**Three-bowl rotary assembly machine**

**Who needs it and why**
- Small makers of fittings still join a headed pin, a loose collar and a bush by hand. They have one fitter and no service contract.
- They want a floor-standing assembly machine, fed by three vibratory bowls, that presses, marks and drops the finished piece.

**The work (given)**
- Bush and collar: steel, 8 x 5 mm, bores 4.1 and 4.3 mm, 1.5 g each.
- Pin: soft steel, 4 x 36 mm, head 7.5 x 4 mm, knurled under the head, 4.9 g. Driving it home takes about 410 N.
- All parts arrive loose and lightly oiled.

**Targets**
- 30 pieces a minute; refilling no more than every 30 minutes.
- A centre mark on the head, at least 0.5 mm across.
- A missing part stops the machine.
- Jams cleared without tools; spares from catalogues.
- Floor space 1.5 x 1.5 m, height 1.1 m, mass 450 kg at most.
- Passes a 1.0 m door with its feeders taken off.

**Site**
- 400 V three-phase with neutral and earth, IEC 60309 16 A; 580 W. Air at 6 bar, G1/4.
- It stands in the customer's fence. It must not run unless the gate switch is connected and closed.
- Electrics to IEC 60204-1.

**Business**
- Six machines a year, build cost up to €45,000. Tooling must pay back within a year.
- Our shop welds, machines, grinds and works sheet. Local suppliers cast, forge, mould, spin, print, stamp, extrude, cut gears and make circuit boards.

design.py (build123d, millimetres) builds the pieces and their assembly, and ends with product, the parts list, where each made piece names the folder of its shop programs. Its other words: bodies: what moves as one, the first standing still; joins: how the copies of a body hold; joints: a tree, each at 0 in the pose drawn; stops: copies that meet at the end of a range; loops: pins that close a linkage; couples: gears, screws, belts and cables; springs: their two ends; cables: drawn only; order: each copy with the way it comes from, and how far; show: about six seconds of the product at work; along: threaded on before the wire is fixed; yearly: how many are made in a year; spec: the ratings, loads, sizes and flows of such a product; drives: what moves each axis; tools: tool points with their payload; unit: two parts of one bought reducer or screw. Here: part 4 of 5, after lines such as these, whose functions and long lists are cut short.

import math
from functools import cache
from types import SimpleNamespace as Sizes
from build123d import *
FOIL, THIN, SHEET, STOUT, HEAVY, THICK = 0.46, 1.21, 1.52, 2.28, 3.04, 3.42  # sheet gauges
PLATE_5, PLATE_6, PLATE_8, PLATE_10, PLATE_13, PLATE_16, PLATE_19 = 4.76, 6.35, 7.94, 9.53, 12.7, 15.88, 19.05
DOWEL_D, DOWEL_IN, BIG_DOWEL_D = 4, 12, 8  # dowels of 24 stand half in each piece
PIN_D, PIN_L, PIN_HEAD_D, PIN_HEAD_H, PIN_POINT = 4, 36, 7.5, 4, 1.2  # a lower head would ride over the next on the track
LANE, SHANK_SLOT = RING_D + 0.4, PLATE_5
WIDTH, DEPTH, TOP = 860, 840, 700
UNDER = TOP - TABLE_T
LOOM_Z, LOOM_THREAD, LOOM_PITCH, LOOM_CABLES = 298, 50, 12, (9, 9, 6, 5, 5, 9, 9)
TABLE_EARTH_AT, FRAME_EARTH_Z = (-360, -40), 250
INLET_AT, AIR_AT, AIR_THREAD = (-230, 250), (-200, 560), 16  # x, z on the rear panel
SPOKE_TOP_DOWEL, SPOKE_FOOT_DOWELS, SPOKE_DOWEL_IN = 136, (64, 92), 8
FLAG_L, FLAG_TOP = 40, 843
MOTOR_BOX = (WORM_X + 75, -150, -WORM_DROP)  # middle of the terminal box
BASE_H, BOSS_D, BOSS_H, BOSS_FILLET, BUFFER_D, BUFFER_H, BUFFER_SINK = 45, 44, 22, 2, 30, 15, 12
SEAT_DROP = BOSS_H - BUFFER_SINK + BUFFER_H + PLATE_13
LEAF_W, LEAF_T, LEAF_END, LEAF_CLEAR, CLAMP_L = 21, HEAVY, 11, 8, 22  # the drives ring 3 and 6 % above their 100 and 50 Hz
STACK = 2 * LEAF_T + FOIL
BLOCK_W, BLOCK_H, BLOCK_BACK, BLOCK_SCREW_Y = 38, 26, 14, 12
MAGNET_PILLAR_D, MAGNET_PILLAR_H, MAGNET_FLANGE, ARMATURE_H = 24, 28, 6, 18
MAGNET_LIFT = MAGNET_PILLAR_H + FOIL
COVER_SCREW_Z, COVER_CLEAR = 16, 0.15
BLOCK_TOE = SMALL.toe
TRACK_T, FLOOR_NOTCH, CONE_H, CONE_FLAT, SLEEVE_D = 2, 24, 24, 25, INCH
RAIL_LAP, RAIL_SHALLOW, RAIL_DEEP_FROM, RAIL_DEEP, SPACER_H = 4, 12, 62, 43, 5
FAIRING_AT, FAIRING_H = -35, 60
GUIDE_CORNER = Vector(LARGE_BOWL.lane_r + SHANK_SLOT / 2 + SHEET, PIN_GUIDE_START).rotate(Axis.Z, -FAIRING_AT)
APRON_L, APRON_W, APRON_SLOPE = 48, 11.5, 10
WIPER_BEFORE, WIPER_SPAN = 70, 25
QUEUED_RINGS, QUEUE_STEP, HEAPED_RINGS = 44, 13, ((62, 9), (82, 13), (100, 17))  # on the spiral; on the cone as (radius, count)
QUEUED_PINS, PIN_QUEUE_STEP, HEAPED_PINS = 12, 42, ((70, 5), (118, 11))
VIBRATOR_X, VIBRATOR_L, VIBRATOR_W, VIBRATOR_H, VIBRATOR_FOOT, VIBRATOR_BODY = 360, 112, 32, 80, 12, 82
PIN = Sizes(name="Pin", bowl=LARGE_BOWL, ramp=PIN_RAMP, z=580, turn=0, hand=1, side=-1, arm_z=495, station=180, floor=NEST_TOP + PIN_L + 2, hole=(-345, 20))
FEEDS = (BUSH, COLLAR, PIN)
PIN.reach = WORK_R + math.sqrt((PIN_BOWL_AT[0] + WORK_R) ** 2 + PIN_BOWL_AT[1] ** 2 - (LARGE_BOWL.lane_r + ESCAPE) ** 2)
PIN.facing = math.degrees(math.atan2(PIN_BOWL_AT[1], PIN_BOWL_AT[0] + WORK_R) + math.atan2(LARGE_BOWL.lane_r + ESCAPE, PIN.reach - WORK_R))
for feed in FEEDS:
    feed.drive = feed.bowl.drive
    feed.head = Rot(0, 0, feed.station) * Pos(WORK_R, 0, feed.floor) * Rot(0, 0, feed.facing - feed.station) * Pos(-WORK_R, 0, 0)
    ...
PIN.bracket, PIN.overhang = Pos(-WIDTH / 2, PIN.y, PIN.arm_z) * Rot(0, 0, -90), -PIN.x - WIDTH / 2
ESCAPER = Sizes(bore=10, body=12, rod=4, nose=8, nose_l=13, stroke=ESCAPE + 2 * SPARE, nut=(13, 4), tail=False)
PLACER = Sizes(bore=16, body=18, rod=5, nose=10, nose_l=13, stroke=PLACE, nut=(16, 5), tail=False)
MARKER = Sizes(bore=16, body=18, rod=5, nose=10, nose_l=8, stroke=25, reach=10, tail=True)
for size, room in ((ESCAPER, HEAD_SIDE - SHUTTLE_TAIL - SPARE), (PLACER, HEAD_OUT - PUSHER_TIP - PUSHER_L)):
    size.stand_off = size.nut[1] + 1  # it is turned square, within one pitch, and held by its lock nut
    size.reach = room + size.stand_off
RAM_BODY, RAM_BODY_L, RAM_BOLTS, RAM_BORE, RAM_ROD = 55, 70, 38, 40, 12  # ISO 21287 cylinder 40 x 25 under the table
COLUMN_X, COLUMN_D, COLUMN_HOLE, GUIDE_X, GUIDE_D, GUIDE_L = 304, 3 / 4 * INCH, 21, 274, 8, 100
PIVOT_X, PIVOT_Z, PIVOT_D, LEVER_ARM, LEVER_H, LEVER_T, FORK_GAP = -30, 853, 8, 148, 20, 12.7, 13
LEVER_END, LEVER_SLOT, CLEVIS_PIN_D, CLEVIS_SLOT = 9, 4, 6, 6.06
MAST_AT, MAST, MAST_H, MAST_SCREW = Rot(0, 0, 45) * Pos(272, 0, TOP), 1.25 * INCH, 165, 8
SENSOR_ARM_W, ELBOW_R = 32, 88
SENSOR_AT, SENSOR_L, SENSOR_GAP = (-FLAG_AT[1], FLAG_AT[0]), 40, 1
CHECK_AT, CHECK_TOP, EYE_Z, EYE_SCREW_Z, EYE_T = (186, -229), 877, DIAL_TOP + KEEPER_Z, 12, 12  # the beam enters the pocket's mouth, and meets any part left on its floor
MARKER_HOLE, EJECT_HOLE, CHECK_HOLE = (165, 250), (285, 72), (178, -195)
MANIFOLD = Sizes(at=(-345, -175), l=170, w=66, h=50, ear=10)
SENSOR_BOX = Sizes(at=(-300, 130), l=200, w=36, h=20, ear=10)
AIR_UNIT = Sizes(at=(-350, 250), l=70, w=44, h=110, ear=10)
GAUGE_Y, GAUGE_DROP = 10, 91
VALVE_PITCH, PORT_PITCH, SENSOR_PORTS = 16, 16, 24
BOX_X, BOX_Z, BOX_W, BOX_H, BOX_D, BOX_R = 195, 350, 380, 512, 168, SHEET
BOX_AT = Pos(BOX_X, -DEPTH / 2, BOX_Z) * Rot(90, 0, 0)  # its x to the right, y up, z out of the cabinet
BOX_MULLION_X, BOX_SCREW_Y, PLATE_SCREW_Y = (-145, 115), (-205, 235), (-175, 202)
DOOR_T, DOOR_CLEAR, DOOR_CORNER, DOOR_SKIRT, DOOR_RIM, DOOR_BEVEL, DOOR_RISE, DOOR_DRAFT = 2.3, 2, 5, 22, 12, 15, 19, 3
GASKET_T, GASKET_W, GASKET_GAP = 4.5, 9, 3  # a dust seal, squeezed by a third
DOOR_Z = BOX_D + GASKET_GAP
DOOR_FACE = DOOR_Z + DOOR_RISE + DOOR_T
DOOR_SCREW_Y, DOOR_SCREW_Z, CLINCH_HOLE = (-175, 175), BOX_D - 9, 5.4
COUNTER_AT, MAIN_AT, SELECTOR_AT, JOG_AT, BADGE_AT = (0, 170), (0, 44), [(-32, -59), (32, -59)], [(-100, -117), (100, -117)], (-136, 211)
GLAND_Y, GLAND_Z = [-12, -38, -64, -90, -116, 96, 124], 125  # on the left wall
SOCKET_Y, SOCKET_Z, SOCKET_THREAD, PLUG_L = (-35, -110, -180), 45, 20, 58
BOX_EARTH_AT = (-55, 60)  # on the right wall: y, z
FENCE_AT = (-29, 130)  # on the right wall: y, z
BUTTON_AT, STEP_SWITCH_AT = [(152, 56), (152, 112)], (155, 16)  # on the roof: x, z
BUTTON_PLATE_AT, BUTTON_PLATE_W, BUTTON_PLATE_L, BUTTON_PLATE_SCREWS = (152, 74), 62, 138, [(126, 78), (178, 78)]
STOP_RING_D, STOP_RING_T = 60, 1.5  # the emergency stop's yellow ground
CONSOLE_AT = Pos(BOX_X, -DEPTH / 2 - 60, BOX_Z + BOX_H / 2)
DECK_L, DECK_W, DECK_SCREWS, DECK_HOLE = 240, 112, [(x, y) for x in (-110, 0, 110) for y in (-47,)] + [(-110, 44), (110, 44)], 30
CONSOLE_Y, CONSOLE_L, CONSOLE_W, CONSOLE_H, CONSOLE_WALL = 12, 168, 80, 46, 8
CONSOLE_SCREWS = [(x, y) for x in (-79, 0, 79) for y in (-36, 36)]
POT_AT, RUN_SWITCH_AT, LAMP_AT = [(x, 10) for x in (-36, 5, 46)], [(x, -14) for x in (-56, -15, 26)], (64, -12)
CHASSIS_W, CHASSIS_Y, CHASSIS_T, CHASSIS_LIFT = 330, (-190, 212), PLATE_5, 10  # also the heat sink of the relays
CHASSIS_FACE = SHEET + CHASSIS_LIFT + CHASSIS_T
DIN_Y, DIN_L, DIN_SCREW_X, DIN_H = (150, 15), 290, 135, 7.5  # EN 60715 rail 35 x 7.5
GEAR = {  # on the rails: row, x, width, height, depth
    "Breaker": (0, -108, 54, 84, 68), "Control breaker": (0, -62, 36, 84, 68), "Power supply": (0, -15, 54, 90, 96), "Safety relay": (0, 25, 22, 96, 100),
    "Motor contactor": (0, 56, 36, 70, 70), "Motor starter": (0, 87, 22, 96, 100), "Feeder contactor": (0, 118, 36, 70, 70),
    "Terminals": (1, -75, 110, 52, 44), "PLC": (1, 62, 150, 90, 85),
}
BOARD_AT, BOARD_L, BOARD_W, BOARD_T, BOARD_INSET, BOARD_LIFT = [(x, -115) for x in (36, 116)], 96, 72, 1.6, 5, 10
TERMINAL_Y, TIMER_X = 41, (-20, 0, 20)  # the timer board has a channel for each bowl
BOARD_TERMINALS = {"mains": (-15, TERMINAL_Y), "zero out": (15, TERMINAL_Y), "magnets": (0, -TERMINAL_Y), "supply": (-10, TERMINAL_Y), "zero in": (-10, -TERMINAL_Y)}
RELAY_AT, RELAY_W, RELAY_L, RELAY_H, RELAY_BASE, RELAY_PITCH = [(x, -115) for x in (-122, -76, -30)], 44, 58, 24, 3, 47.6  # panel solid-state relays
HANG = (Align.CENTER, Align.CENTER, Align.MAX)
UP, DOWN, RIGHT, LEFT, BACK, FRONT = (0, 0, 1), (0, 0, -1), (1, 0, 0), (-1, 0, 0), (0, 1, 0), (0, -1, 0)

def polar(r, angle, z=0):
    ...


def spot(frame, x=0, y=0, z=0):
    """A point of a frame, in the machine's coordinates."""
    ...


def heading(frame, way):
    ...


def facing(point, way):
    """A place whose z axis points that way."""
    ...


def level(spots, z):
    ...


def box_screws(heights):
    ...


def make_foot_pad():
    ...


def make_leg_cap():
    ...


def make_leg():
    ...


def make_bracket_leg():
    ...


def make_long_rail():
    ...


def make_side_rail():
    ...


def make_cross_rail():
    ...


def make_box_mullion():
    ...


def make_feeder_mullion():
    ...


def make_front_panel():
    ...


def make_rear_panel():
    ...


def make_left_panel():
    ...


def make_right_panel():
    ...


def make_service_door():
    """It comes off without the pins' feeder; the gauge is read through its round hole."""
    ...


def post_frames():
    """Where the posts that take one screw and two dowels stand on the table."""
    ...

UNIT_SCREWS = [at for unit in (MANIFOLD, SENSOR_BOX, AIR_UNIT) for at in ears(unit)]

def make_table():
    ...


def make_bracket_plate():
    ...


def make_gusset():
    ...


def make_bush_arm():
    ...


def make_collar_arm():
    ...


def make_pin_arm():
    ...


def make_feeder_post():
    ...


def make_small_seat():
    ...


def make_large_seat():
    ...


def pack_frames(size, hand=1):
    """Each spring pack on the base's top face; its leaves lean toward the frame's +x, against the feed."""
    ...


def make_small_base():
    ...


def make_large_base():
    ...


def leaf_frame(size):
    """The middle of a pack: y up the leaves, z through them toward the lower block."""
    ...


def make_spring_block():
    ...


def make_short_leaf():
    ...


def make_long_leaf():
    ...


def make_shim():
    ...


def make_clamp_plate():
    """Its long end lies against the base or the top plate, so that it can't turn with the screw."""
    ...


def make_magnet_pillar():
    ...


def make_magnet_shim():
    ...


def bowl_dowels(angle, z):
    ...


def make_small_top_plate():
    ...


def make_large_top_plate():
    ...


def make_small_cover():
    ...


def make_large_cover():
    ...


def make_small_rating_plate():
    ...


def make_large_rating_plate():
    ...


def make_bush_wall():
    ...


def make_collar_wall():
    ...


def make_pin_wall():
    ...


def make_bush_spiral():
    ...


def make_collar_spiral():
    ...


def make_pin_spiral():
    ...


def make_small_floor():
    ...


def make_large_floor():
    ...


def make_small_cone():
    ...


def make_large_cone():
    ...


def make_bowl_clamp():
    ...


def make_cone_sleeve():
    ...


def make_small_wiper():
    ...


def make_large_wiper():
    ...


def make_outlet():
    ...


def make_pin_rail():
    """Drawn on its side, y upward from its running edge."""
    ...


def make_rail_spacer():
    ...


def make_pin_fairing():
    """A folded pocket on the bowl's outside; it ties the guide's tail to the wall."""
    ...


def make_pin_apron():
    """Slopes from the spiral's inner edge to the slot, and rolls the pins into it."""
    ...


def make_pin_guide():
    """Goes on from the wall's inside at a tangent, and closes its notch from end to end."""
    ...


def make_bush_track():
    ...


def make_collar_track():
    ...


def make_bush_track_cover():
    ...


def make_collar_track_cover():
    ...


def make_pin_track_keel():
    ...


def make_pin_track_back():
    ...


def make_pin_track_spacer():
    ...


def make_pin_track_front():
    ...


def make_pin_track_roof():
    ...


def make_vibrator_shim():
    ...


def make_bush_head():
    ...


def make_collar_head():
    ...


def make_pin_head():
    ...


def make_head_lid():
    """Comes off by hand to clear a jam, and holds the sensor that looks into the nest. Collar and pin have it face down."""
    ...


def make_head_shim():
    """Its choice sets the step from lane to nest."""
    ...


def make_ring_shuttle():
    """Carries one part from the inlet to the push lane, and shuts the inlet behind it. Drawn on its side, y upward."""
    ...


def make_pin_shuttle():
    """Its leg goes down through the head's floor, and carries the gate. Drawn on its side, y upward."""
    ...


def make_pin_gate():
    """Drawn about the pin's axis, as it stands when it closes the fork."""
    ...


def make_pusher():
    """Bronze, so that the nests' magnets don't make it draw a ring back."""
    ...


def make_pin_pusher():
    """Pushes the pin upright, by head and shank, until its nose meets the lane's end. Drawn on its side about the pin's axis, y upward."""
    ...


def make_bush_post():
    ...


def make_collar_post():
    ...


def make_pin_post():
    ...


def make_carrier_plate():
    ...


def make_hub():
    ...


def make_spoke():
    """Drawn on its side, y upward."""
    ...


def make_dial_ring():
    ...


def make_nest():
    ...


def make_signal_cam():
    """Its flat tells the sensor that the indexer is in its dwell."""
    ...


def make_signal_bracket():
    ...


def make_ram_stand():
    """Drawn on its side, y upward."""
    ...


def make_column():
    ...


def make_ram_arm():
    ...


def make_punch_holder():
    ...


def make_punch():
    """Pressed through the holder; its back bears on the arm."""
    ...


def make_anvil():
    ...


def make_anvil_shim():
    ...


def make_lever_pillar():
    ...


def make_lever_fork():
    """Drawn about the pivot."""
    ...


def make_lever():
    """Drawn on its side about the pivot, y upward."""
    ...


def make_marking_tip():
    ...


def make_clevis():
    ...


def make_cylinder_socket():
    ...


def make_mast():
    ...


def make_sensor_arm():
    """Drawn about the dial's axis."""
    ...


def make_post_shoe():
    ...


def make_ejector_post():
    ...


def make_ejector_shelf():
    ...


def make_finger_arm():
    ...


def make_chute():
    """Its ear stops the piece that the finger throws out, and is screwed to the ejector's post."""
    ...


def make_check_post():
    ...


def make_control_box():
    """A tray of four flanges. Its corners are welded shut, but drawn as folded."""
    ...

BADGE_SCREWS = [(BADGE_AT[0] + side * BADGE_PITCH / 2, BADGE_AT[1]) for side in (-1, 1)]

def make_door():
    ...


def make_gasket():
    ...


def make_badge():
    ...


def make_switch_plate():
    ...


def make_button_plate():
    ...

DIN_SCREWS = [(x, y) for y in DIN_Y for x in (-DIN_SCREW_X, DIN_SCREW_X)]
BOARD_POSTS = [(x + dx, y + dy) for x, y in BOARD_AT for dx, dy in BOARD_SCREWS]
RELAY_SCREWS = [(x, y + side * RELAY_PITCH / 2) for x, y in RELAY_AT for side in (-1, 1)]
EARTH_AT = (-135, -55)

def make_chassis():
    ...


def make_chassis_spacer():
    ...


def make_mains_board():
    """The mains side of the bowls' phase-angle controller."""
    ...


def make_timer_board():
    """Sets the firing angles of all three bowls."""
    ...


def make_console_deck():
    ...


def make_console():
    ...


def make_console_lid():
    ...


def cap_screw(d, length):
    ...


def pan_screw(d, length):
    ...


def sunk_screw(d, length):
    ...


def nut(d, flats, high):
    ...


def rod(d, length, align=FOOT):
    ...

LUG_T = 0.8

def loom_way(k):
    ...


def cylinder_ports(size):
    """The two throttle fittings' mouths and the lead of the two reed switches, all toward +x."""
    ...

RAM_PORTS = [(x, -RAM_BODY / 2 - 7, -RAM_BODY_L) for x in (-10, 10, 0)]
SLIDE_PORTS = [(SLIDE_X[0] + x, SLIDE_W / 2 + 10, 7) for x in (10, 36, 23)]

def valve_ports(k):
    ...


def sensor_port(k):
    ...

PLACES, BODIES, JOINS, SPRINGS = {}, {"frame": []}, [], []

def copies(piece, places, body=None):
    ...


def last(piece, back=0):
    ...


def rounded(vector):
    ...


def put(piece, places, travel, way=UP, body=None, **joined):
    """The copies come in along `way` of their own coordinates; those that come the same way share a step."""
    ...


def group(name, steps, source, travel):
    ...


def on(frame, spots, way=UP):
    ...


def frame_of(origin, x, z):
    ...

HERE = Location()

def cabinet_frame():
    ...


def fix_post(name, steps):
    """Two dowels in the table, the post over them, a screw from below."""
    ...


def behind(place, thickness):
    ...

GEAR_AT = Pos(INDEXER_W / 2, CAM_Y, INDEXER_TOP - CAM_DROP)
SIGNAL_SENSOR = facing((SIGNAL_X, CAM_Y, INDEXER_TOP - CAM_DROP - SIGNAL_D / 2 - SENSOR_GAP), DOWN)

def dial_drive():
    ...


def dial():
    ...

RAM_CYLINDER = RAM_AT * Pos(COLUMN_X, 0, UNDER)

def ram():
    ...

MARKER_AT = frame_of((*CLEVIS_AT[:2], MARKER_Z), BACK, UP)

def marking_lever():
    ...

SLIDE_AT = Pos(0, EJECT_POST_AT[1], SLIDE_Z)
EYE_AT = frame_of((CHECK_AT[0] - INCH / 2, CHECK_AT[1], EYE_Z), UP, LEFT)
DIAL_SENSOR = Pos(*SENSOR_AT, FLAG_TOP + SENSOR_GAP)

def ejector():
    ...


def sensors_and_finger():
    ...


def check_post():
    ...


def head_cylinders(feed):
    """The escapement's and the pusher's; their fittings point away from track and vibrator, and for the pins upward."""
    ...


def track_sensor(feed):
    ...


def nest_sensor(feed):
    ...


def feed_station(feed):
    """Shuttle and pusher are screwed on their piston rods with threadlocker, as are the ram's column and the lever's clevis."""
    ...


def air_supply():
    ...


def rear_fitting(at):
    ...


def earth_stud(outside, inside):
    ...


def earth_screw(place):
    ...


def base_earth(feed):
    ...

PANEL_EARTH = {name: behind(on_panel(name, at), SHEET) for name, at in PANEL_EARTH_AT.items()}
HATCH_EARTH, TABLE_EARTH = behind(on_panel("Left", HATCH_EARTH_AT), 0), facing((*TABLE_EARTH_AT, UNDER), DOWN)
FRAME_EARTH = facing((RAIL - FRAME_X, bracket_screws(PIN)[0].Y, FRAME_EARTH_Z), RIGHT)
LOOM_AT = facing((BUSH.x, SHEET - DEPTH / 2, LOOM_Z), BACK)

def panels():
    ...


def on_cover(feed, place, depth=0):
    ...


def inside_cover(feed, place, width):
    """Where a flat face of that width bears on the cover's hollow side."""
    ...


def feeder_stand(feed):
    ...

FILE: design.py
def feeder_drive(feed):
    """The choice of shims on the pillars sets the magnet's gap. Magnet, block, clamp, armature and cover screws go in with medium threadlocker."""
    name, size, kind, body = feed.name, feed.drive, "Large" if feed is PIN else "Small", f"{feed.name.lower()} bowl"
    deck, leaf = feed.base * Pos(0, 0, BASE_H), "Long leaf" if feed is PIN else "Short leaf"
    bolts, feet = [(x, 0) for x in (-size.bolt_x, size.bolt_x)], [polar(size.foot_r, angle) for angle in size.feet]
    packs = [deck * pack for pack in pack_frames(size, feed.hand)]
    lower = [pack * Pos(BLOCK_TOE - size.toe, 0, 0) for pack in packs]
    upper = [pack * Pos(size.toe - BLOCK_TOE, 0, size.room) * Rot(0, 180, 0) for pack in packs]
    stacks, end = [pack * leaf_frame(size) for pack in packs], size.leaf / 2 - LEAF_END
    block_heads = lambda blocks: [block * Pos(0, y, BLOCK_H) for block in blocks for y in (-BLOCK_SCREW_Y, BLOCK_SCREW_Y)]
    steps = put(f"{kind} base", feed.base, 10) + earth_screw(base_earth(feed))
    steps += put("Magnet pillar", on(deck, level(bolts, 0)), 10) + put("Magnet shim", on(deck, level(bolts, MAGNET_PILLAR_H)), 10)
    steps += put(f"{kind} magnet", deck * Pos(0, 0, MAGNET_LIFT), 25) + put("Magnet screw", on(deck, level(bolts, MAGNET_LIFT + MAGNET_FLANGE)), 52)
    steps += put("Spring block", lower, 10) + put("Block screw", block_heads(lower), 37)
    steps += put(leaf, [stack * Pos(0, 0, FOIL / 2) for stack in stacks], 8, DOWN)
    steps += put("Shim", [stack * Pos(0, -end, -FOIL / 2) for stack in stacks], 8, DOWN) + put("Shim", [stack * Pos(0, end, -FOIL / 2) for stack in stacks], 8, DOWN, body)
    steps += put(leaf, [stack * Pos(0, 0, -STACK / 2) for stack in stacks], 8, DOWN)
    for back in range(2 * len(packs)):
        place = PLACES[leaf][-1 - back]
        SPRINGS.append({"copy": last(leaf, back), "from": ["frame", rounded(spot(place, 0, -size.leaf / 2, LEAF_T / 2))], "to": [body, rounded(spot(place, 0, size.leaf / 2, LEAF_T / 2))]})
    clamps = [stack * Pos(0, -end, -STACK / 2) * Rot(180, 0, 0) for stack in stacks]
    steps += put("Clamp plate", clamps, 8) + put("Clamp screw", [clamp * Pos(0, 0, PLATE_6) for clamp in clamps], 27)
    ceiling = deck * Pos(0, 0, size.room)
    top = put(f"{kind} top plate", ceiling, 10, body=body) + put("Spring block", upper, 10, body=body) + put("Block screw", block_heads(upper), 37, body=body)
    top += put(f"{kind} armature", ceiling, 10, DOWN, body) + put("Gear screw", on(ceiling, [(0, x, -8) for x, _ in bolts], DOWN), 22, body=body)
    top += put("Bowl dowel", on(ceiling, bowl_dowels(size.plate_dowel, PLATE_16 - DOWEL_IN)), 14, body=body, press=last(f"{kind} top plate"))
    steps += group(f"{name} top plate", top, UP, 35)
    clamps = [stack * Pos(0, end, STACK / 2) for stack in stacks]
    steps += put("Clamp plate", clamps, 8, body=body) + put("Clamp screw", [clamp * Pos(0, 0, PLATE_6) for clamp in clamps], 27, body=body)
    steps += put("Rubber foot", on(feed.base, level(feet, BUFFER_SINK - BOSS_H), DOWN), 26)
    shell = put(f"{kind} cover", feed.base, 10)
    shell += put("Potentiometer", inside_cover(feed, size.knob, 16), 22, DOWN) + put("Potentiometer nut", on_cover(feed, size.knob), 20)
    shell += put("Drive knob", inside_cover(feed, size.knob, 16) * Pos(0, 0, 8), 14, press=last("Potentiometer"))
    shell += put("Toggle switch", inside_cover(feed, size.toggle, 8), 22, DOWN) + put("Switch nut", on_cover(feed, size.toggle), 22)
    shell += put("Fuse holder", on_cover(feed, size.fuse), 18) + put("Lamp nut", inside_cover(feed, size.fuse, 17.4) * Rot(0, 180, 0), 16)
    shell += put("Lead grommet", on_cover(feed, size.lead), 8, snap=last(f"{kind} cover"))
    shell += earth_stud(on_cover(feed, size.earth), inside_cover(feed, size.earth, 8.1) * Rot(0, 180, 0))
    angle, z, width, height = size.plate
    shell += put(f"{kind} rating plate", feed.base * Rot(0, 0, angle - math.degrees(width / size.cover_d)) * Pos(0, 0, z - height / 2), 10, RIGHT, glue=last(f"{kind} cover"))
    steps += group(f"{name} cover", shell, UP, 230) + put("Cover screw", [on_cover(feed, (angle, COVER_SCREW_Z)) for angle in size.screws], 10)
    return group(f"{name} drive", steps, UP, 45) + put("Lock nut M8", on(feed.base, level(feet, -SEAT_DROP), DOWN), 14)


def bowl(feed):
    name, size, kind, body = feed.name, feed.bowl, "Large" if feed is PIN else "Small", f"{feed.name.lower()} bowl"
    floor, wall = size.drive.floor, f"{name} wall-1"
    start = feed.top * Rot(0, 0, -feed.hand * size.turn)
    handed = lambda place, thickness: place if feed.hand > 0 else place * Pos(0, 0, thickness) * Rot(180, 0, 0)
    steps = put(f"{name} wall", feed.top * Pos(0, 0, size.low), 10, body=body) + put(f"{kind} floor", handed(start * Pos(0, 0, floor), size.floor_t), 60, (0, 0, -feed.hand), body, weld=wall)
    steps += put(f"{name} spiral", start * Pos(0, 0, size.bed - TRACK_T / 2), 140, body=body, weld=wall)
    back = WIPER_BEFORE - WIPER_SPAN / 2
    middle = feed.top * Rot(0, 0, -feed.hand * back) * Pos(0, 0, size.exit - size.pitch * back / 360 + size.wiper_lift)
    blade = handed(middle * Rot(feed.hand * size.climb, 0, 0) * Rot(0, 0, -feed.hand * WIPER_SPAN / 2), STOUT)
    steps += put(f"{kind} wiper", blade, 20, tuple(heading(blade.inverse(), UP)), body, weld=wall)
    if feed is PIN:
        side = lambda x: feed.top * frame_of((size.lane_r + x, 0, size.exit - size.step), BACK, RIGHT)
        rails = put("Pin rail", side(-SHANK_SLOT / 2 - SHEET), 10, body=body) + put("Rail spacer", side(-SHANK_SLOT / 2), 10, body=body, weld="Pin rail-1")
        rails += put("Pin rail", side(SHANK_SLOT / 2), 10, body=body, weld="Rail spacer-1") + put("Pin guide", side(SHANK_SLOT / 2 + SHEET), 10, body=body, weld=["Pin rail-2", wall])
        steps += [{"group": "Pin outlet", "steps": rails}, {"put": ["@Pin outlet"], "path": [rounded(heading(feed.top, (1, RAIL_LAP + 1, 0))), rounded(heading(feed.top, (60, 0, 0)))]}]
        JOINS.extend(["Pin rail-1", other, "weld"] for other in (wall, "Pin spiral-1"))
        edge = feed.top * Pos(size.lane_r - SHANK_SLOT / 2 - SHEET, 0, size.exit - size.step)
        steps += put("Pin apron", edge * Rot(0, APRON_SLOPE, 0), 20, body=body, weld="Pin rail-1")
        pocket = feed.top * Rot(0, 0, FAIRING_AT) * frame_of((GUIDE_CORNER.X + SHEET, 0, size.rim), BACK, LEFT)
        steps += put("Pin fairing", pocket, 20, DOWN, body, weld=[wall, "Pin guide-1"])
    else:
        steps += put("Outlet", feed.top * Pos(size.lane_r, feed.hand * (size.outlet / 2 + 0.1), size.exit - size.outlet_drop) * Rot(0, 0, 90), 20, body=body, weld=wall)
    seat_z = size.bed + CONE_H + THIN
    steps = group(f"{name} bowl", steps, UP, 70) + put("Bowl clamp", feed.top * Pos(0, 0, size.bed), 130, body=body)
    steps += put("Cone sleeve", feed.top * Pos(0, 0, size.bed + PLATE_13), 130, body=body)
    steps += put(f"{kind} cone", feed.top * Pos(0, 0, seat_z) * Rot(180, 0, 0), 135, DOWN, body)
    return steps + put("Bowl washer", feed.top * Pos(0, 0, seat_z), 110, body=body) + put("Bowl screw", feed.top * Pos(0, 0, seat_z + 2), 150, body=body)

def work(feed):
    """The parts that queue on the spiral and lie on the cone."""
    size, body, pins = feed.bowl, f"{feed.name.lower()} bowl", feed is PIN
    count, step, heap = (QUEUED_PINS, PIN_QUEUE_STEP, HEAPED_PINS) if pins else (QUEUED_RINGS, QUEUE_STEP, HEAPED_RINGS)
    droop = math.atan2(PIN_HEAD_D - PIN_D, 2 * (PIN_L - PIN_POINT))
    lying = Pos(-PIN_L / 2, 0, PIN_HEAD_D / 2 * math.cos(droop)) * Rot(0, 90 + math.degrees(droop), 0) if pins else HERE
    slope = CONE_H / (size.cone_r - CONE_FLAT)
    queue = [feed.top * Rot(0, 0, -feed.hand * back) * Pos(size.coil_r, 0, size.exit - size.pitch * back / 360) * Rot(0, 0, 90 * feed.hand) * Rot(0, -size.climb, 0) * lying
             for back in range(WIPER_BEFORE + step, WIPER_BEFORE + step * (count + 1), step)]
    top = size.bed + CONE_H + THIN * math.hypot(1, slope)
    loose = [feed.top * Rot(0, 0, 360 * k / n + r) * Pos(r, 0, top - slope * (r - CONE_FLAT)) * Rot(0, math.degrees(math.atan(slope)), 0) * lying for r, n in heap for k in range(n)]
    steps = []
    for places, under in ((queue, f"{feed.name} spiral-1"), (loose, last("Large cone" if pins else "Small cone"))):
        names = copies(f"Work {feed.name.lower()}", places, body)
        JOINS.extend([name, under, "rests"] for name in names)
        for name, place in zip(names, places):
            inward = (Vector(feed.x, feed.y, place.position.Z) - place.position).normalized() * 45
            steps.append({"put": [name], "path": [[0, 0, 3]] + [rounded(inward)] * (places is queue) + [[0, 0, 140]]})
    return steps


def left_wall(y, z):
    return BOX_AT * facing((-BOX_W / 2, y, z), LEFT)


def roof(x, z):
    return BOX_AT * frame_of((x, BOX_H / 2, z), RIGHT, BACK)


CHASSIS_AT, DOOR_AT = BOX_AT * Pos(0, 0, CHASSIS_FACE), BOX_AT * Pos(0, 0, DOOR_FACE)
BOX_EARTH = BOX_AT * facing((BOX_W / 2, *BOX_EARTH_AT), RIGHT)
FENCE_SOCKET = BOX_AT * facing((BOX_W / 2, *FENCE_AT), RIGHT)
LID_AT = CONSOLE_AT * Pos(0, CONSOLE_Y, HEAVY + CONSOLE_H)


def control_box():
    door_screws = [BOX_AT * facing((side * BOX_W / 2, y, DOOR_SCREW_Z), (side, 0, 0)) for side in (-1, 1) for y in DOOR_SCREW_Y]
    box = put("Control box", BOX_AT, 10) + put("Clinch nut", [behind(at, SHEET) for at in door_screws], 6, press="Control box-1")
    box += earth_stud(BOX_EARTH, behind(BOX_EARTH, SHEET))
    glands, sockets = [left_wall(y, GLAND_Z) for y in GLAND_Y], [left_wall(y, SOCKET_Z) for y in SOCKET_Y]
    box += put("Gland", glands, 10) + put("Gland nut", [behind(at, SHEET) for at in glands], 10) + put("Feeder socket", sockets, 18) + put("Socket nut", [behind(at, SHEET) for at in sockets], 18)
    box += put("Fence socket", FENCE_SOCKET, 18) + put("Socket nut", behind(FENCE_SOCKET, SHEET), 18)
    on_plate = lambda at: roof(*at) * Pos(0, 0, THIN)
    box += put("Button plate", roof(*BUTTON_PLATE_AT), 10) + put("Small screw", [on_plate(at) for at in BUTTON_PLATE_SCREWS], 10)
    box += put("Nut M3", [behind(roof(*at), SHEET) for at in BUTTON_PLATE_SCREWS], 8)
    box += put("Toggle switch", roof(*STEP_SWITCH_AT) * Pos(0, 0, -SHEET), 22, DOWN) + put("Switch nut", on_plate(STEP_SWITCH_AT), 22)
    box += put("Stop ring", on_plate(BUTTON_AT[1]), 10)
    for piece, block, at, lift in zip(("Start button", "Stop button"), ("Contact block", "Stop block"), BUTTON_AT, (0, STOP_RING_T)):
        box += put(piece, on_plate(at) * Pos(0, 0, lift), 18) + put(block, behind(roof(*at), SHEET), 18)
    console = put("Console", LID_AT * Pos(0, 0, -CONSOLE_H), 10) + put("Console deck", CONSOLE_AT, 10, DOWN)
    console += put("Console screw", on(CONSOLE_AT, [(x, y + CONSOLE_Y, 0) for x, y in CONSOLE_SCREWS if x], DOWN), 12)
    console += put("Console grommet", CONSOLE_AT * Pos(0, CONSOLE_Y, HEAVY), 55, press="Console deck-1")
    lid = put("Console lid", LID_AT, 10) + put("Potentiometer", on(LID_AT, POT_AT), 22, DOWN) + put("Potentiometer nut", on(LID_AT, level(POT_AT, STOUT)), 20)
    for back, at in enumerate(reversed(POT_AT)):
        lid += put("Console knob", LID_AT * Pos(*at, 8), 14, press=last("Potentiometer", back))
    lid += put("Toggle switch", on(LID_AT, RUN_SWITCH_AT), 22, DOWN) + put("Switch plate", on(LID_AT, level(RUN_SWITCH_AT, STOUT)), 20)
    lid += put("Switch nut", on(LID_AT, level(RUN_SWITCH_AT, STOUT + FOIL)), 22)
    lid += put("Pilot lamp", LID_AT * Pos(*LAMP_AT, STOUT), 18) + put("Lamp nut", behind(LID_AT * Pos(*LAMP_AT), 0), 16)
    console += group("console lid", lid, UP, 20) + put("Small screw", on(LID_AT, level(CONSOLE_SCREWS, STOUT)), 10)
    box += group("console", console, UP, 10) + put("Deck screw", on(CONSOLE_AT, level(DECK_SCREWS, HEAVY)), 12) + put("Nut M4", on(CONSOLE_AT, level(DECK_SCREWS, -SHEET), DOWN), 10)
    steps = group("control box", box, FRONT, 30) + put("Box screw", on(BOX_AT, level(box_screws(BOX_SCREW_Y), SHEET)), 22)
    plate = put("Chassis", CHASSIS_AT * Pos(0, 0, -CHASSIS_T), 10) + put("DIN rail", on(CHASSIS_AT, [(0, y, 0) for y in DIN_Y]), 10) + earth_screw(CHASSIS_AT * Pos(*EARTH_AT))
    plate += put("Cover screw", on(CHASSIS_AT, level(DIN_SCREWS, 1)), 10)
    for name, (row, x, *_) in GEAR.items():
        plate += put(name, CHASSIS_AT * Pos(x, DIN_Y[row], DIN_H), 10, snap=f"DIN rail-{row + 1}")
    plate += put("Board pillar", on(CHASSIS_AT, level(BOARD_POSTS, 0)), 8)
    plate += put("Solid state relay", on(CHASSIS_AT, level(RELAY_AT, 0)), 10) + put("Cover screw", on(CHASSIS_AT, level(RELAY_SCREWS, RELAY_BASE)), 30)
    for piece, at in zip(("Mains board", "Timer board"), BOARD_AT):
        plate += put(piece, CHASSIS_AT * Pos(*at, BOARD_LIFT), 10)
    plate += put("Small screw", on(CHASSIS_AT, level(BOARD_POSTS, BOARD_LIFT + BOARD_T)), 10)
    steps += put("Chassis spacer", on(BOX_AT, level(box_screws(PLATE_SCREW_Y), SHEET)), 170) + group("chassis", plate, FRONT, 170)
    steps += put("Chassis screw", on(CHASSIS_AT, level(box_screws(PLATE_SCREW_Y), 0)), 170)
    door = put("Door", BOX_AT * Pos(0, 0, DOOR_Z), 10) + put("Gasket", BOX_AT * Pos(0, 0, DOOR_Z - GASKET_T), 25, DOWN, glue="Door-1")
    for piece, block, spots in (("Counter", "Contact block", [COUNTER_AT]), ("Selector switch", "Contact block", SELECTOR_AT), ("Main switch handle", "Main switch", [MAIN_AT])):
        heads = [DOOR_AT * Pos(*at) for at in spots]
        door += put(piece, heads, 18) + put(block, [behind(at, DOOR_T) for at in heads], 18)
    jogs = [DOOR_AT * Pos(*at) for at in JOG_AT]
    door += put("Toggle switch", [at * Pos(0, 0, -DOOR_T) for at in jogs], 22, DOWN) + put("Switch plate", jogs, 20) + put("Switch nut", [at * Pos(0, 0, FOIL) for at in jogs], 20)
    door += put("Badge", DOOR_AT * Pos(*BADGE_AT), 10) + put("Small screw", on(DOOR_AT, level(BADGE_SCREWS, THIN)), 10) + put("Nut M3", on(DOOR_AT, level(BADGE_SCREWS, -DOOR_T), DOWN), 8)
    return steps + group("door", door, FRONT, 60) + put("Door screw", door_screws, 14) + put("Feeder plug", [at * Pos(0, 0, 5) for at in sockets], 14)


ORDER = cabinet_frame()
for name in ("Ram anvil", "Lever anvil"):
    ORDER += fix_post(name, put("Anvil shim", post_frames()[name], 15) + put("Anvil", post_frames()[name] * Pos(0, 0, FOIL), 15))
ORDER += ejector() + check_post() + dial_drive() + dial() + ram() + marking_lever() + sensors_and_finger()
for feed in FEEDS:
    ORDER += feed_station(feed)
ORDER += air_supply() + panels() + control_box()
for feed in FEEDS:
    ORDER += feeder_stand(feed) + feeder_drive(feed) + bowl(feed) + work(feed)


# ---- Tubes and cables ----
TUBE_D, SENSOR_LEAD_D, WIRE_D, CORE_D, FEEDER_LEAD_D = 4, 3, 3.5, 2, 7
AIR_TUBE, GREY_LEAD, BLACK_LEAD, EARTH_LEAD = "#3a3a3c plastic", "grey plastic", "black rubber", "#9aa82e plastic"
RUN_Z, BUNDLE_R = 585, 7  # the runs under the table
REAR_RUN = [(225, 155), (-140, 165)]  # round the indexer
CHANNEL_Y, CHANNEL_X, CHANNEL_Z = (222, 80, -50, -188), -148, 45  # in the control box
LOOP_Y, LOOP_Z = -232, (132, 114)  # the door's wires hang in a loop, so that it can be stood on the floor
HANGING = {  # the feeders' leads between their covers and their plugs
    "Bush": [(-134, -800, 620), (-136, -770, 253), (-106, -740, 129), (-145, -695, 112), (-160, -610, 255), (-130, -500, 335)],
    "Collar": [(-524, -510, 648), (-528, -510, 527), (-487, -520, 381), (-432, -530, 260), (-390, -530, 130), (-222, -520, 104), (-143, -490, 171)],
    "Pin": [(-543, -430, 617), (-531, -470, 525), (-490, -500, 346), (-422, -510, 158), (-338, -510, 99), (-175, -500, 93)],
}


def cable(d, finish, points, first="frame"):
    return {"d": d, "finish": finish, "through": [["frame" if k else first, [round(v, 1) for v in at], rounded(way.normalized())] for k, (at, way) in enumerate(points)]}


def laid(d, finish, *corners, first="frame"):
    """Straight from corner to corner, with a bend of four diameters' radius at each."""
    at = [Vector(corner) for corner in corners]
    at = [b for a, b in zip([None, *at], at) if a is None or (b - a).length > 0.5]
    points = [(at[0], at[1] - at[0])]
    for k in range(1, len(at) - 1):
        before, after = at[k] - at[k - 1], at[k + 1] - at[k]
        room = min(before.length * (0.95 if k == 1 else 0.48), after.length * (0.95 if k == len(at) - 2 else 0.48))
        if (back := min(4 * d * math.tan(math.radians(before.get_angle(after)) / 2), room)) > 0.3:
            points += [(at[k] - before.normalized() * back, before), (at[k] + after.normalized() * back, after)]
    return cable(d, finish, points + [(at[-1], at[-1] - at[-2])], first)


def leaving(frame, mouth, way, length):
    return [spot(frame, *mouth), spot(frame, *(Vector(mouth) + Vector(way) * length))]


def station_lines():
    """Two tubes and the reed switches' lead for each cylinder, and the leads of sensors and track vibrators."""
    valves, inputs, lines, taken = iter(range(9)), iter(range(SENSOR_PORTS)), [], {}

    def line(start, hole, port, d, via=(), z=RUN_Z, first="frame"):
        if hole:
            k = taken[hole] = taken.get(hole, -1) + 1
            x, y, _ = Vector(*hole) + polar(BUNDLE_R * (k > 0), 45 * k)
            z -= k * TUBE_D
            start = start + [(x, y, TOP + 22), (x, y, z)]
        lines.append(laid(d, AIR_TUBE if d == TUBE_D else GREY_LEAD, *start, *[(*at, z) for at in via], (port.X, port.Y, z), port, first=first))

    def sensor(start, hole=None, via=(), z=RUN_Z - 10, first="frame"):
        line(start, hole, sensor_port(next(inputs)), SENSOR_LEAD_D, via, z, first)

    def serve(frame, ports, way, hole, length=22, over=(), via=()):
        starts = [leaving(frame, port, way, length + 5 * k) + [Vector(at) + Vector(5 * k, 0, 0) for at in over] for k, port in enumerate(ports)]
        for start, port in zip(starts, valve_ports(next(valves))):
            line(start, hole, port, TUBE_D, via)
        sensor(starts[2], hole, via)

    for feed in FEEDS:
        for k, (frame, size) in enumerate(zip(head_cylinders(feed), (ESCAPER, PLACER))):
            arch = [(feed.hole[0] + 25, feed.hole[1] - 12 * k, feed.floor + 45), (feed.hole[0] - 5, feed.hole[1] - 6 * k, feed.floor - 15)]
            serve(frame, cylinder_ports(size), RIGHT, feed.hole, over=arch if feed is PIN else ())
        toward = math.copysign(1, spot(feed.vibrator.inverse(), *feed.hole).Y)
        tail, round_end = leaving(track_sensor(feed), (0, 0, 22), UP, 14), spot(feed.vibrator, VIBRATOR_L / 2 + 15, toward * 45, 45)
        sensor(tail + [(tail[1].X, tail[1].Y, TOP + 45), round_end], feed.hole, first=f"{feed.name.lower()} track")
        sensor(leaving(feed.vibrator, (20, toward * VIBRATOR_W / 2, 40), (0, toward, 0), 16), feed.hole)
        tail = leaving(nest_sensor(feed), (0, 0, SENSOR_L), UP, 14)
        sensor(tail + [(*feed.hole, tail[1].Z - 15)], feed.hole)
    serve(RAM_CYLINDER, RAM_PORTS, DOWN, None, UNDER - RAM_BODY_L - RUN_Z)
    serve(MARKER_AT, cylinder_ports(MARKER), RIGHT, MARKER_HOLE, via=REAR_RUN[1:])
    serve(SLIDE_AT, SLIDE_PORTS, BACK, EJECT_HOLE, 18, via=REAR_RUN)
    on_arm = TOP + MAST_H + PLATE_10 + SENSOR_LEAD_D
    sensor(leaving(DIAL_SENSOR, (0, 0, SENSOR_L), UP, 16) + [polar(ELBOW_R, 45, on_arm), spot(MAST_AT, -45, 0, on_arm - TOP), spot(MAST_AT, 0, 32, on_arm - TOP), spot(MAST_AT, 0, 32, 70)], MARKER_HOLE, REAR_RUN[1:])
    dwell = leaving(SIGNAL_SENSOR, (0, 0, SENSOR_L + 25), UP, 20)
    sensor(dwell, z=dwell[1].Z)
    sensor(leaving(EYE_AT, (-16, 0, EYE_T / 2), LEFT, 40), CHECK_HOLE, [(-200, -190)], RUN_Z + 25)
    return lines


def air_mains():
    inlet, (x, y) = leaving(rear_fitting(AIR_AT), (0, 0, -16), DOWN, 60), AIR_UNIT.at
    feed = (MANIFOLD.at[0] - 28, MANIFOLD.at[1] + MANIFOLD.l / 2, UNDER - 14)
    return [laid(8, AIR_TUBE, *inlet, (inlet[1].X, y, UNDER - GAUGE_DROP), (x + AIR_UNIT.w / 2, y, UNDER - GAUGE_DROP)),
            laid(8, AIR_TUBE, *leaving(Pos(x, y, UNDER), (0, -AIR_UNIT.l / 2, -GAUGE_DROP), FRONT, 40), (feed[0], feed[1] + 170, feed[2]), feed)]


def earth_leads():
    """From the inlet to the rear panel's stud, and from there to every other sheet and to the frame; the service door's is long enough to stand it aside."""
    tail = lambda lug: leaving(lug, (0, 11, LUG_T), UP, 25)
    rear, left = PANEL_EARTH["Rear"], PANEL_EARTH["Left"]
    loop = [spot(HATCH_EARTH, side, 0, 60) - Vector(0, 0, 230) for side in (-30, 30)]
    runs = [(leaving(rear_fitting(INLET_AT), (0, 0, -16), DOWN, 25), rear), (tail(rear) + [(300, 330, FRAME_EARTH_Z)], PANEL_EARTH["Right"]), (tail(rear) + [(-300, 330, FRAME_EARTH_Z)], left),
            (tail(left) + loop, HATCH_EARTH), (tail(left) + [(-360, 0, FRAME_EARTH_Z)], FRAME_EARTH), (tail(FRAME_EARTH) + [(-250, -360, FRAME_EARTH_Z + 150)], PANEL_EARTH["Front"])]
    return [laid(WIRE_D, EARTH_LEAD, *start, *reversed(tail(lug))) for start, lug in runs]


def loom():
    """From the cabinet, out through the front panel and in through the glands; the two multicores go to the PLC, the rest to the terminals."""
    terminal_box = lambda y, length: leaving(GEAR_AT, (MOTOR_BOX[0], MOTOR_BOX[1] + y, MOTOR_BOX[2] - 36), DOWN, length)
    down = lambda size, y, z: leaving(Pos(*size.at, UNDER), (0, y, -z), DOWN, 230)
    earth = leaving(TABLE_EARTH, (0, 11, LUG_T), UP, 230)
    runs = [leaving(rear_fitting(INLET_AT), (0, 0, -16), DOWN, 90), terminal_box(-15, 130), terminal_box(15, 110), down(AIR_UNIT, -21, AIR_UNIT.h + 30),
            earth, down(MANIFOLD, MANIFOLD.l / 2 - 6, 24), down(SENSOR_BOX, SENSOR_BOX.l / 2 - 3, SENSOR_BOX.h)]
    row, x, width, _, depth = GEAR["Terminals"]
    cables = []
    for k, (d, start, y) in enumerate(zip(LOOM_CABLES, runs, GLAND_Y)):
        through, gland = LOOM_AT * Pos(loom_way(k)), left_wall(y, GLAND_Z)
        end = leaving(CHASSIS_AT, (x + (k - 2) * width / 6, DIN_Y[row], DIN_H + depth), UP, 52)
        if y > 0:
            across = GEAR["PLC"][1] + 25 * (k - 5)
            end = [spot(BOX_AT, across, *at) for at in ((DIN_Y[row] + GEAR["PLC"][3] / 2, 70), (CHANNEL_Y[1] + 8, 70), (CHANNEL_Y[1] + 8, GLAND_Z))]
        cables.append(laid(d, BLACK_LEAD, *start, spot(through, z=90), spot(through, z=-60), spot(gland, z=62), spot(gland, z=-40), *reversed(end)))
    return cables


def feeder_leads(feed):
    """Five cores: live by fuse and switch to the magnet, neutral, earth to cover and base, and two for the trimmer."""
    size, plug = feed.drive, left_wall(SOCKET_Y[FEEDS.index(feed)], SOCKET_Z)
    inlet = on_cover(feed, size.lead)
    at = [spot(inlet, z=2), *map(Vector, HANGING[feed.name]), spot(plug, z=5 + PLUG_L)]
    hanging = [(b, (c - b).normalized() + (b - a).normalized()) for a, b, c in zip(at, at[1:], at[2:])]
    lead = cable(FEEDER_LEAD_D, BLACK_LEAD, [(spot(inlet, z=-10), heading(inlet, UP)), (at[0], heading(inlet, UP)), *hanging, (at[-1], heading(plug, DOWN))])
    r, z = size.cover_d / 2 - 7, size.lead[1] + 22
    point = lambda radius, angle, height: spot(feed.base, *polar(radius, angle, height))
    arc = lambda a, b: [point(r, a + (b - a) * k / 4, z) for k in range(5)]
    fitting = lambda place, half: point(r, place[0], place[1] - math.copysign(half, place[1] - z))
    split, coil = point(r - 3, size.lead[0], size.lead[1] + 3), lambda off: point(size.coil_d / 2, size.lead[0] + off, z + 6)
    stud = point(r + 4, size.earth[0], size.earth[1] + 11)
    cores = [(BLACK_LEAD, split, *arc(size.lead[0], size.fuse[0]), fitting(size.fuse, 6)),
             *[(GREY_LEAD, split, *arc(size.lead[0], size.knob[0] + 8), point(r + 1, size.knob[0] + 3, size.knob[1] + off)) for off in (-3, 3)],
             (BLACK_LEAD, point(r - 7, *size.fuse), point(r - 18, *size.fuse), point(r - 18, *size.toggle), point(r - 7.3, *size.toggle)),
             (BLACK_LEAD, fitting(size.toggle, 6.5), *arc(size.toggle[0], size.lead[0] - 6), coil(-6)), (GREY_LEAD, split, point(r - 20, size.lead[0] + 4, z), coil(6)),
             (EARTH_LEAD, split, *arc(size.lead[0], size.earth[0]), stud),
             (EARTH_LEAD, stud, point(r - 14, size.earth[0], size.earth[1] + 14), *[point(r - 8, size.earth[0] + (size.bond - size.earth[0]) * t, size.earth[1] + 14) for t in (0.5, 1)],
              spot(base_earth(feed), 0, 11, LUG_T))]
    return [lead] + [laid(CORE_D, *core) for core in cores]


def box_wiring():
    """Each end is a list of points from a terminal to a wiring channel, in the control box's frame."""
    def gear(name, side, x=0):
        row, middle, _, height, _ = GEAR[name]
        return [(middle + x, DIN_Y[row] + side * height / 2, CHANNEL_Z), (middle + x, CHANNEL_Y[row + (side < 0)], CHANNEL_Z)]

    def terminal(k, at):
        (x, y, _), z = Vector(*BOARD_AT[k]) + at, CHASSIS_FACE + BOARD_LIFT + BOARD_T + 4
        return [(x, y + math.copysign(3, at.Y), z), (x, CHANNEL_Y[2 if at.Y > 0 else 3], z + 6)]

    def door(at, depth, row, x=0):
        back = DOOR_FACE - DOOR_T - depth
        down, up, z = at[0] + x, at[0] + x + 20, min(back - 12, LOOP_Z[0])
        return [(down, at[1], back), (down, at[1], z), (down, LOOP_Y, z), (up, LOOP_Y, LOOP_Z[1]), (up, CHANNEL_Y[row], LOOP_Z[1]), (up, CHANNEL_Y[row], CHANNEL_Z)]

    def console(at, depth, k):
        mouth, hole = spot(BOX_AT.inverse() * LID_AT, *at, -depth), spot(BOX_AT.inverse() * LID_AT, *polar(9 * (k > 0), 60 * k))
        return [tuple(mouth), (mouth.X, mouth.Y - 12, mouth.Z), (hole.X, BOX_H / 2 + 12, hole.Z), (hole.X, CHANNEL_Y[0], hole.Z)]

    relay = lambda k, side, x: [(RELAY_AT[k][0] + x, y, CHASSIS_FACE + RELAY_H - 4) for y in (RELAY_AT[k][1] + side * RELAY_L / 2, CHANNEL_Y[2 if side > 0 else 3])]
    board = lambda k, name, x=0: terminal(k, Vector(*BOARD_TERMINALS[name]) + Vector(x, 0))
    timer = lambda k, side, x=0: terminal(1, Vector(TIMER_X[k] + x, side * TERMINAL_Y))
    button = lambda k: [(BUTTON_AT[k][0] - 15, CHANNEL_Y[0], BUTTON_AT[k][1]), (BUTTON_AT[k][0] - 40, CHANNEL_Y[0], BUTTON_AT[k][1])]
    socket = lambda k, z=0: [(16 - BOX_W / 2, SOCKET_Y[k], SOCKET_Z + z), (CHANNEL_X, SOCKET_Y[k], SOCKET_Z + z)]
    fence = lambda z: [(BOX_W / 2 - 16, FENCE_AT[0], FENCE_AT[1] + z), *[(BOX_W / 2 - 32, y, FENCE_AT[1] + z) for y in (FENCE_AT[0], CHANNEL_Y[1])], (BOX_W / 2 - 32, CHANNEL_Y[1], CHANNEL_Z)]
    step = [(STEP_SWITCH_AT[0], y, STEP_SWITCH_AT[1]) for y in (BOX_H / 2 - SHEET - 13, CHANNEL_Y[0])] + [(STEP_SWITCH_AT[0] - 40, CHANNEL_Y[0], 25)]
    main = lambda x: door(MAIN_AT, 52, 1, x)
    wires = [(gear("Terminals", 1, -40), main(-10)), (main(10), gear("Breaker", -1)), (gear("Breaker", -1, 18), gear("Control breaker", -1)),
             (gear("Breaker", 1), gear("Motor contactor", 1)), (gear("Motor contactor", -1, 9), gear("Motor starter", 1)), (gear("Motor starter", -1, -5), gear("Terminals", 1, -25)),
             (gear("Control breaker", 1, 9), gear("Power supply", 1)), (gear("Control breaker", 1, -9), gear("Feeder contactor", 1)),
             (gear("Power supply", -1, 9), gear("Safety relay", -1, -5)), (gear("Power supply", -1, -9), gear("PLC", 1, -60)),
             (button(0), gear("Safety relay", 1, -5)), (button(1), fence(-4)), (fence(4), gear("Safety relay", 1, 5)), (step, gear("PLC", 1, 65)),
             (gear("Safety relay", -1, 5), gear("Motor contactor", -1, -9)), (gear("Safety relay", -1, 8), gear("Motor starter", -1)),
             (gear("Safety relay", -1), gear("Feeder contactor", -1, -9)), (gear("Safety relay", -1, -8), gear("Terminals", 1)), (gear("PLC", 1, 20), gear("Motor starter", -1, 5)),
             (gear("PLC", 1, -45), gear("Terminals", 1, 40)), (gear("PLC", -1, -60), gear("Terminals", -1, 30)),
             (gear("Terminals", -1, 45), board(1, "supply")), (gear("Feeder contactor", -1, 4), board(0, "mains")), (board(0, "zero out"), board(1, "zero in")),
             (door(COUNTER_AT, 40, 1), gear("PLC", 1, -20)), (console(LAMP_AT, 14 - STOUT, 0), gear("PLC", 1, 50))]
    wires += [(door(at, 40, 2), gear("PLC", -1, 10 * k)) for k, at in enumerate(SELECTOR_AT)] + [(door(at, 13, 2), gear("PLC", -1, 55 + 10 * k)) for k, at in enumerate(JOG_AT)]
    for k in range(len(FEEDS)):
        wires += [(board(0, "magnets", 7.5 * k - 11), relay(k, -1, 14)), (relay(k, -1, -14), socket(k, -4)), (board(0, "magnets", 11), socket(k)),
                  (timer(k, -1), relay(k, 1, 14)), (relay(k, 1, -14), gear("PLC", -1, -45 + 9 * k)), (timer(k, 1, 2), socket(k, 4)),
                  (console(POT_AT[k], 8, 2 * k + 1), timer(k, 1, -2)), (console(POT_AT[k], 8, 2 * k + 1.5), socket(k, 8)),
                  (console(RUN_SWITCH_AT[k], 13, 2 * k + 2), gear("PLC", 1, 30 + 5 * k))]
    cables = [laid(WIRE_D, EARTH_LEAD, *[spot(BOX_AT, *at) for at in (*gear("Terminals", -1, -20), (EARTH_AT[0], EARTH_AT[1] + 11, CHANNEL_Z), (EARTH_AT[0], EARTH_AT[1] + 11, CHASSIS_FACE + LUG_T))])]
    start = [spot(BOX_AT, *at) for at in gear("Terminals", -1, 10)]
    cables.append(laid(WIRE_D, EARTH_LEAD, *start, *reversed(leaving(behind(BOX_EARTH, SHEET), (0, 11, LUG_T), UP, 25))))
    for k in range(len(FEEDS)):
        start = gear("Terminals", -1, -48 + 6 * k)
        cables.append(laid(WIRE_D, EARTH_LEAD, *[spot(BOX_AT, *at) for at in (*start, (CHANNEL_X, CHANNEL_Y[2], SOCKET_Z - 8), *reversed(socket(k, -8)))]))
    for k, (start, end) in enumerate(wires):
        across = [] if start[-1][1] == end[-1][1] else [(CHANNEL_X, at[-1][1], CHANNEL_Z + k % 5 * WIRE_D) for at in (start, end)]
        cables.append(laid(WIRE_D, GREY_LEAD, *[spot(BOX_AT, *at) for at in (*start, *across, *reversed(end))]))
    return cables


CABLES = station_lines() + air_mains() + earth_leads() + loom() + [lead for feed in FEEDS for lead in feeder_leads(feed)] + box_wiring()


def placed(piece, shape):
    return [place * shape for place in PLACES[piece]]


if __name__ == "__main__":
    assembly = Compound(children=[
        *placed("Foot pad", make_foot_pad()),  # Foot pad
        *placed("Leg", make_leg()),  # Leg
        *placed("Bracket leg", make_bracket_leg()),  # Bracket leg
        *placed("Leg cap", make_leg_cap()),  # Leg cap
        *placed("Long rail", make_long_rail()),  # Long rail
        *placed("Side rail", make_side_rail()),  # Side rail
        *placed("Cross rail", make_cross_rail()),  # Cross rail
        *placed("Box mullion", make_box_mullion()),  # Box mullion
        *placed("Feeder mullion", make_feeder_mullion()),  # Feeder mullion
        *placed("Bracket plate", make_bracket_plate()),  # Bracket plate
        *placed("Gusset", make_gusset()),  # Gusset
        *placed("Bush arm", make_bush_arm()),  # Bush arm
        *placed("Collar arm", make_collar_arm()),  # Collar arm
        *placed("Pin arm", make_pin_arm()),  # Pin arm
        *placed("Front panel", make_front_panel()),  # Front panel
        *placed("Rear panel", make_rear_panel()),  # Rear panel
        *placed("Left panel", make_left_panel()),  # Left panel
        *placed("Right panel", make_right_panel()),  # Right panel
        *placed("Service door", make_service_door()),  # Service door
        *placed("Small cover", make_small_cover()),  # Small cover
        *placed("Large cover", make_large_cover()),  # Large cover
        *placed("Control box", make_control_box()),  # Control box
        *placed("Table", make_table()),  # Table
        *placed("Feeder post", make_feeder_post()),  # Feeder post
        *placed("Small seat", make_small_seat()),  # Small seat
        *placed("Large seat", make_large_seat()),  # Large seat
        *placed("Spring block", make_spring_block()),  # Spring block
        *placed("Clamp plate", make_clamp_plate()),  # Clamp plate
        *placed("Magnet pillar", make_magnet_pillar()),  # Magnet pillar
        *placed("Carrier plate", make_carrier_plate()),  # Carrier plate
        *placed("Signal bracket", make_signal_bracket()),  # Signal bracket
        *placed("Bush post", make_bush_post()),  # Bush post
        *placed("Collar post", make_collar_post()),  # Collar post
        *placed("Pin post", make_pin_post()),  # Pin post
        *placed("Lever pillar", make_lever_pillar()),  # Lever pillar
        *placed("Mast", make_mast()),  # Mast
        *placed("Sensor arm", make_sensor_arm()),  # Sensor arm
        *placed("Post shoe", make_post_shoe()),  # Post shoe
        *placed("Ejector post", make_ejector_post()),  # Ejector post
        *placed("Ejector shelf", make_ejector_shelf()),  # Ejector shelf
        *placed("Finger arm", make_finger_arm()),  # Finger arm
        *placed("Check post", make_check_post()),  # Check post
        *placed("Small base", make_small_base()),  # Small base
        *placed("Large base", make_large_base()),  # Large base
        *placed("Short leaf", make_short_leaf()),  # Short leaf
        *placed("Long leaf", make_long_leaf()),  # Long leaf
        *placed("Shim", make_shim()),  # Shim
        *placed("Anvil shim", make_anvil_shim()),  # Anvil shim
        *placed("Head shim", make_head_shim()),  # Head shim
        *placed("Vibrator shim", make_vibrator_shim()),  # Vibrator shim
        *placed("Magnet shim", make_magnet_shim()),  # Magnet shim
        *placed("Small top plate", make_small_top_plate()),  # Small top plate
        *placed("Large top plate", make_large_top_plate()),  # Large top plate
        *placed("Hub", make_hub()),  # Hub
        *placed("Spoke", make_spoke()),  # Spoke
        *placed("Ram stand", make_ram_stand()),  # Ram stand
        *placed("Lever fork", make_lever_fork()),  # Lever fork
        *placed("Clevis", make_clevis()),  # Clevis
        *placed("Cylinder socket", make_cylinder_socket()),  # Cylinder socket
        *placed("Chassis spacer", make_chassis_spacer()),  # Chassis spacer
        *placed("Console", make_console()),  # Console
        *placed("Bowl clamp", make_bowl_clamp()),  # Bowl clamp
        *placed("Cone sleeve", make_cone_sleeve()),  # Cone sleeve
        *placed("Signal cam", make_signal_cam()),  # Signal cam
        *placed("Ram arm", make_ram_arm()),  # Ram arm
        *placed("Punch holder", make_punch_holder()),  # Punch holder
        *placed("Lever", make_lever()),  # Lever
        *placed("Small rating plate", make_small_rating_plate()),  # Small rating plate
        *placed("Large rating plate", make_large_rating_plate()),  # Large rating plate
        *placed("Switch plate", make_switch_plate()),  # Switch plate
        *placed("Button plate", make_button_plate()),  # Button plate
        *placed("Badge", make_badge()),  # Badge
        *placed("Console lid", make_console_lid()),  # Console lid
        *placed("Console deck", make_console_deck()),  # Console deck
        *placed("Bush wall", make_bush_wall()),  # Bush wall
        *placed("Collar wall", make_collar_wall()),  # Collar wall
        *placed("Pin wall", make_pin_wall()),  # Pin wall
        *placed("Bush spiral", make_bush_spiral()),  # Bush spiral
        *placed("Pin spiral", make_pin_spiral()),  # Pin spiral
        *placed("Small floor", make_small_floor()),  # Small floor
        *placed("Large floor", make_large_floor()),  # Large floor
        *placed("Small wiper", make_small_wiper()),  # Small wiper
        *placed("Large wiper", make_large_wiper()),  # Large wiper
        *placed("Outlet", make_outlet()),  # Outlet
        *placed("Pin rail", make_pin_rail()),  # Pin rail
        *placed("Rail spacer", make_rail_spacer()),  # Rail spacer
        *placed("Pin guide", make_pin_guide()),  # Pin guide
        *placed("Pin apron", make_pin_apron()),  # Pin apron
        *placed("Pin fairing", make_pin_fairing()),  # Pin fairing
        *placed("Collar spiral", make_collar_spiral()),  # Collar spiral
        *placed("Small cone", make_small_cone()),  # Small cone
        *placed("Large cone", make_large_cone()),  # Large cone
        *placed("Bush track cover", make_bush_track_cover()),  # Bush track cover
        *placed("Collar track cover", make_collar_track_cover()),  # Collar track cover
        *placed("Pin track spacer", make_pin_track_spacer()),  # Pin track spacer
        *placed("Pin track keel", make_pin_track_keel()),  # Pin track keel
        *placed("Pin track roof", make_pin_track_roof()),  # Pin track roof
        *placed("Head lid", make_head_lid()),  # Head lid
        *placed("Chute", make_chute()),  # Chute
        *placed("Bush track", make_bush_track()),  # Bush track
        *placed("Collar track", make_collar_track()),  # Collar track
        *placed("Bush head", make_bush_head()),  # Bush head
        *placed("Collar head", make_collar_head()),  # Collar head
        *placed("Pin head", make_pin_head()),  # Pin head
        *placed("Pin track back", make_pin_track_back()),  # Pin track back
        *placed("Pin track front", make_pin_track_front()),  # Pin track front
        *placed("Pin gate", make_pin_gate()),  # Pin gate
        *placed("Nest", make_nest()),  # Nest
        *placed("Ring shuttle", make_ring_shuttle()),  # Ring shuttle

        *placed("Pin shuttle", make_pin_shuttle()),  # Pin shuttle
        *placed("Pusher", make_pusher()),  # Pusher
        *placed("Pin pusher", make_pin_pusher()),  # Pin pusher
        *placed("Dial ring", make_dial_ring()),  # Dial ring
        *placed("Column", make_column()),  # Column
        *placed("Punch", make_punch()),  # Punch
        *placed("Marking tip", make_marking_tip()),  # Marking tip
        *placed("Anvil", make_anvil()),  # Anvil
        *placed("Door", make_door()),  # Door
        *placed("Gasket", make_gasket()),  # Gasket
        *placed("Chassis", make_chassis()),  # Chassis
        *placed("Mains board", make_mains_board()),  # Mains board
        *placed("Timer board", make_timer_board()),  # Timer board
        *placed("Table screw", sunk_screw(10, 30)),  # Table screw
        *placed("Indexer screw", sunk_screw(8, 30)),  # Indexer screw
        *placed("Column screw", sunk_screw(8, 25)),  # Column screw
        *placed("Ring screw", sunk_screw(5, 20)),  # Ring screw
        *placed("Shelf screw", sunk_screw(4, 12)),  # Shelf screw
        *placed("Console screw", sunk_screw(3, 10)),  # Console screw
        *placed("Gate screw", sunk_screw(3, 12)),  # Gate screw
        *placed("Pillar screw", cap_screw(6, 30)),  # Pillar screw
        *placed("Gear screw", cap_screw(6, 20)),  # Gear screw
        *placed("Signal screw", cap_screw(6, 16)),  # Signal screw
        *placed("Block screw", cap_screw(6, 35)),  # Block screw
        *placed("Carrier screw", cap_screw(8, 25)),  # Carrier screw
        *placed("Clamp screw", cap_screw(8, 25)),  # Clamp screw
        *placed("Hub screw", cap_screw(8, 30)),  # Hub screw
        *placed("Post screw", cap_screw(8, 35)),  # Post screw
        *placed("Bracket screw", cap_screw(8, 30)),  # Bracket screw
        *placed("Box screw", cap_screw(8, 20)),  # Box screw
        *placed("Magnet screw", cap_screw(8, 50)),  # Magnet screw
        *placed("Bowl screw", cap_screw(10, 45)),  # Bowl screw
        *placed("Spoke screw", cap_screw(5, 20)),  # Spoke screw
        *placed("Dial screw", cap_screw(5, 16)),  # Dial screw
        *placed("Cylinder screw", cap_screw(5, 80)),  # Cylinder screw
        *placed("Tongue screw", cap_screw(5, 25)),  # Tongue screw
        *placed("Head screw", cap_screw(5, 30)),  # Head screw
        *placed("Chassis screw", cap_screw(5, 30)),  # Chassis screw
        *placed("Unit screw", cap_screw(5, 16)),  # Unit screw
        *placed("Slide screw", cap_screw(4, 10)),  # Slide screw
        *placed("Eye screw", cap_screw(3, 20)),  # Eye screw
        *placed("Track screw", pan_screw(3, 12)),  # Track screw
        *placed("Rail screw", pan_screw(3, 16)),  # Rail screw
        *placed("Small screw", pan_screw(3, 8)),  # Small screw
        *placed("Cover screw", pan_screw(4, 8)),  # Cover screw
        *placed("Deck screw", pan_screw(4, 10)),  # Deck screw
        *placed("Inlet screw", pan_screw(4, 12)),  # Inlet screw
        *placed("Panel screw", pan_screw(5, 12)),  # Panel screw
        *placed("Cam set screw", rod(6, 16, HANG)),  # Cam set screw
        *placed("Post dowel", rod(DOWEL_D, 2 * DOWEL_IN)),  # Post dowel
        *placed("Spoke dowel", rod(DOWEL_D, 2 * SPOKE_DOWEL_IN)),  # Spoke dowel
        *placed("Carrier dowel", rod(BIG_DOWEL_D, 2 * DOWEL_IN)),  # Carrier dowel
        *placed("Bowl dowel", rod(BIG_DOWEL_D, 16)),  # Bowl dowel
        *placed("Nest dowel", rod(6, 20)),  # Nest dowel
        *placed("Flag pin", rod(6, FLAG_L)),  # Flag pin
        *placed("Guide rod", rod(GUIDE_D, GUIDE_L)),  # Guide rod
        *placed("Pivot pin", rod(PIVOT_D, 30)),  # Pivot pin
        *placed("Clevis pin", rod(CLEVIS_PIN_D, 24)),  # Clevis pin
        *placed("Finger", rod(4, 20)),  # Finger
        *placed("Nut M3", nut(3, 5.5, 2.4)),  # Nut M3
        *placed("Nut M4", nut(4, 7, 3.2)),  # Nut M4
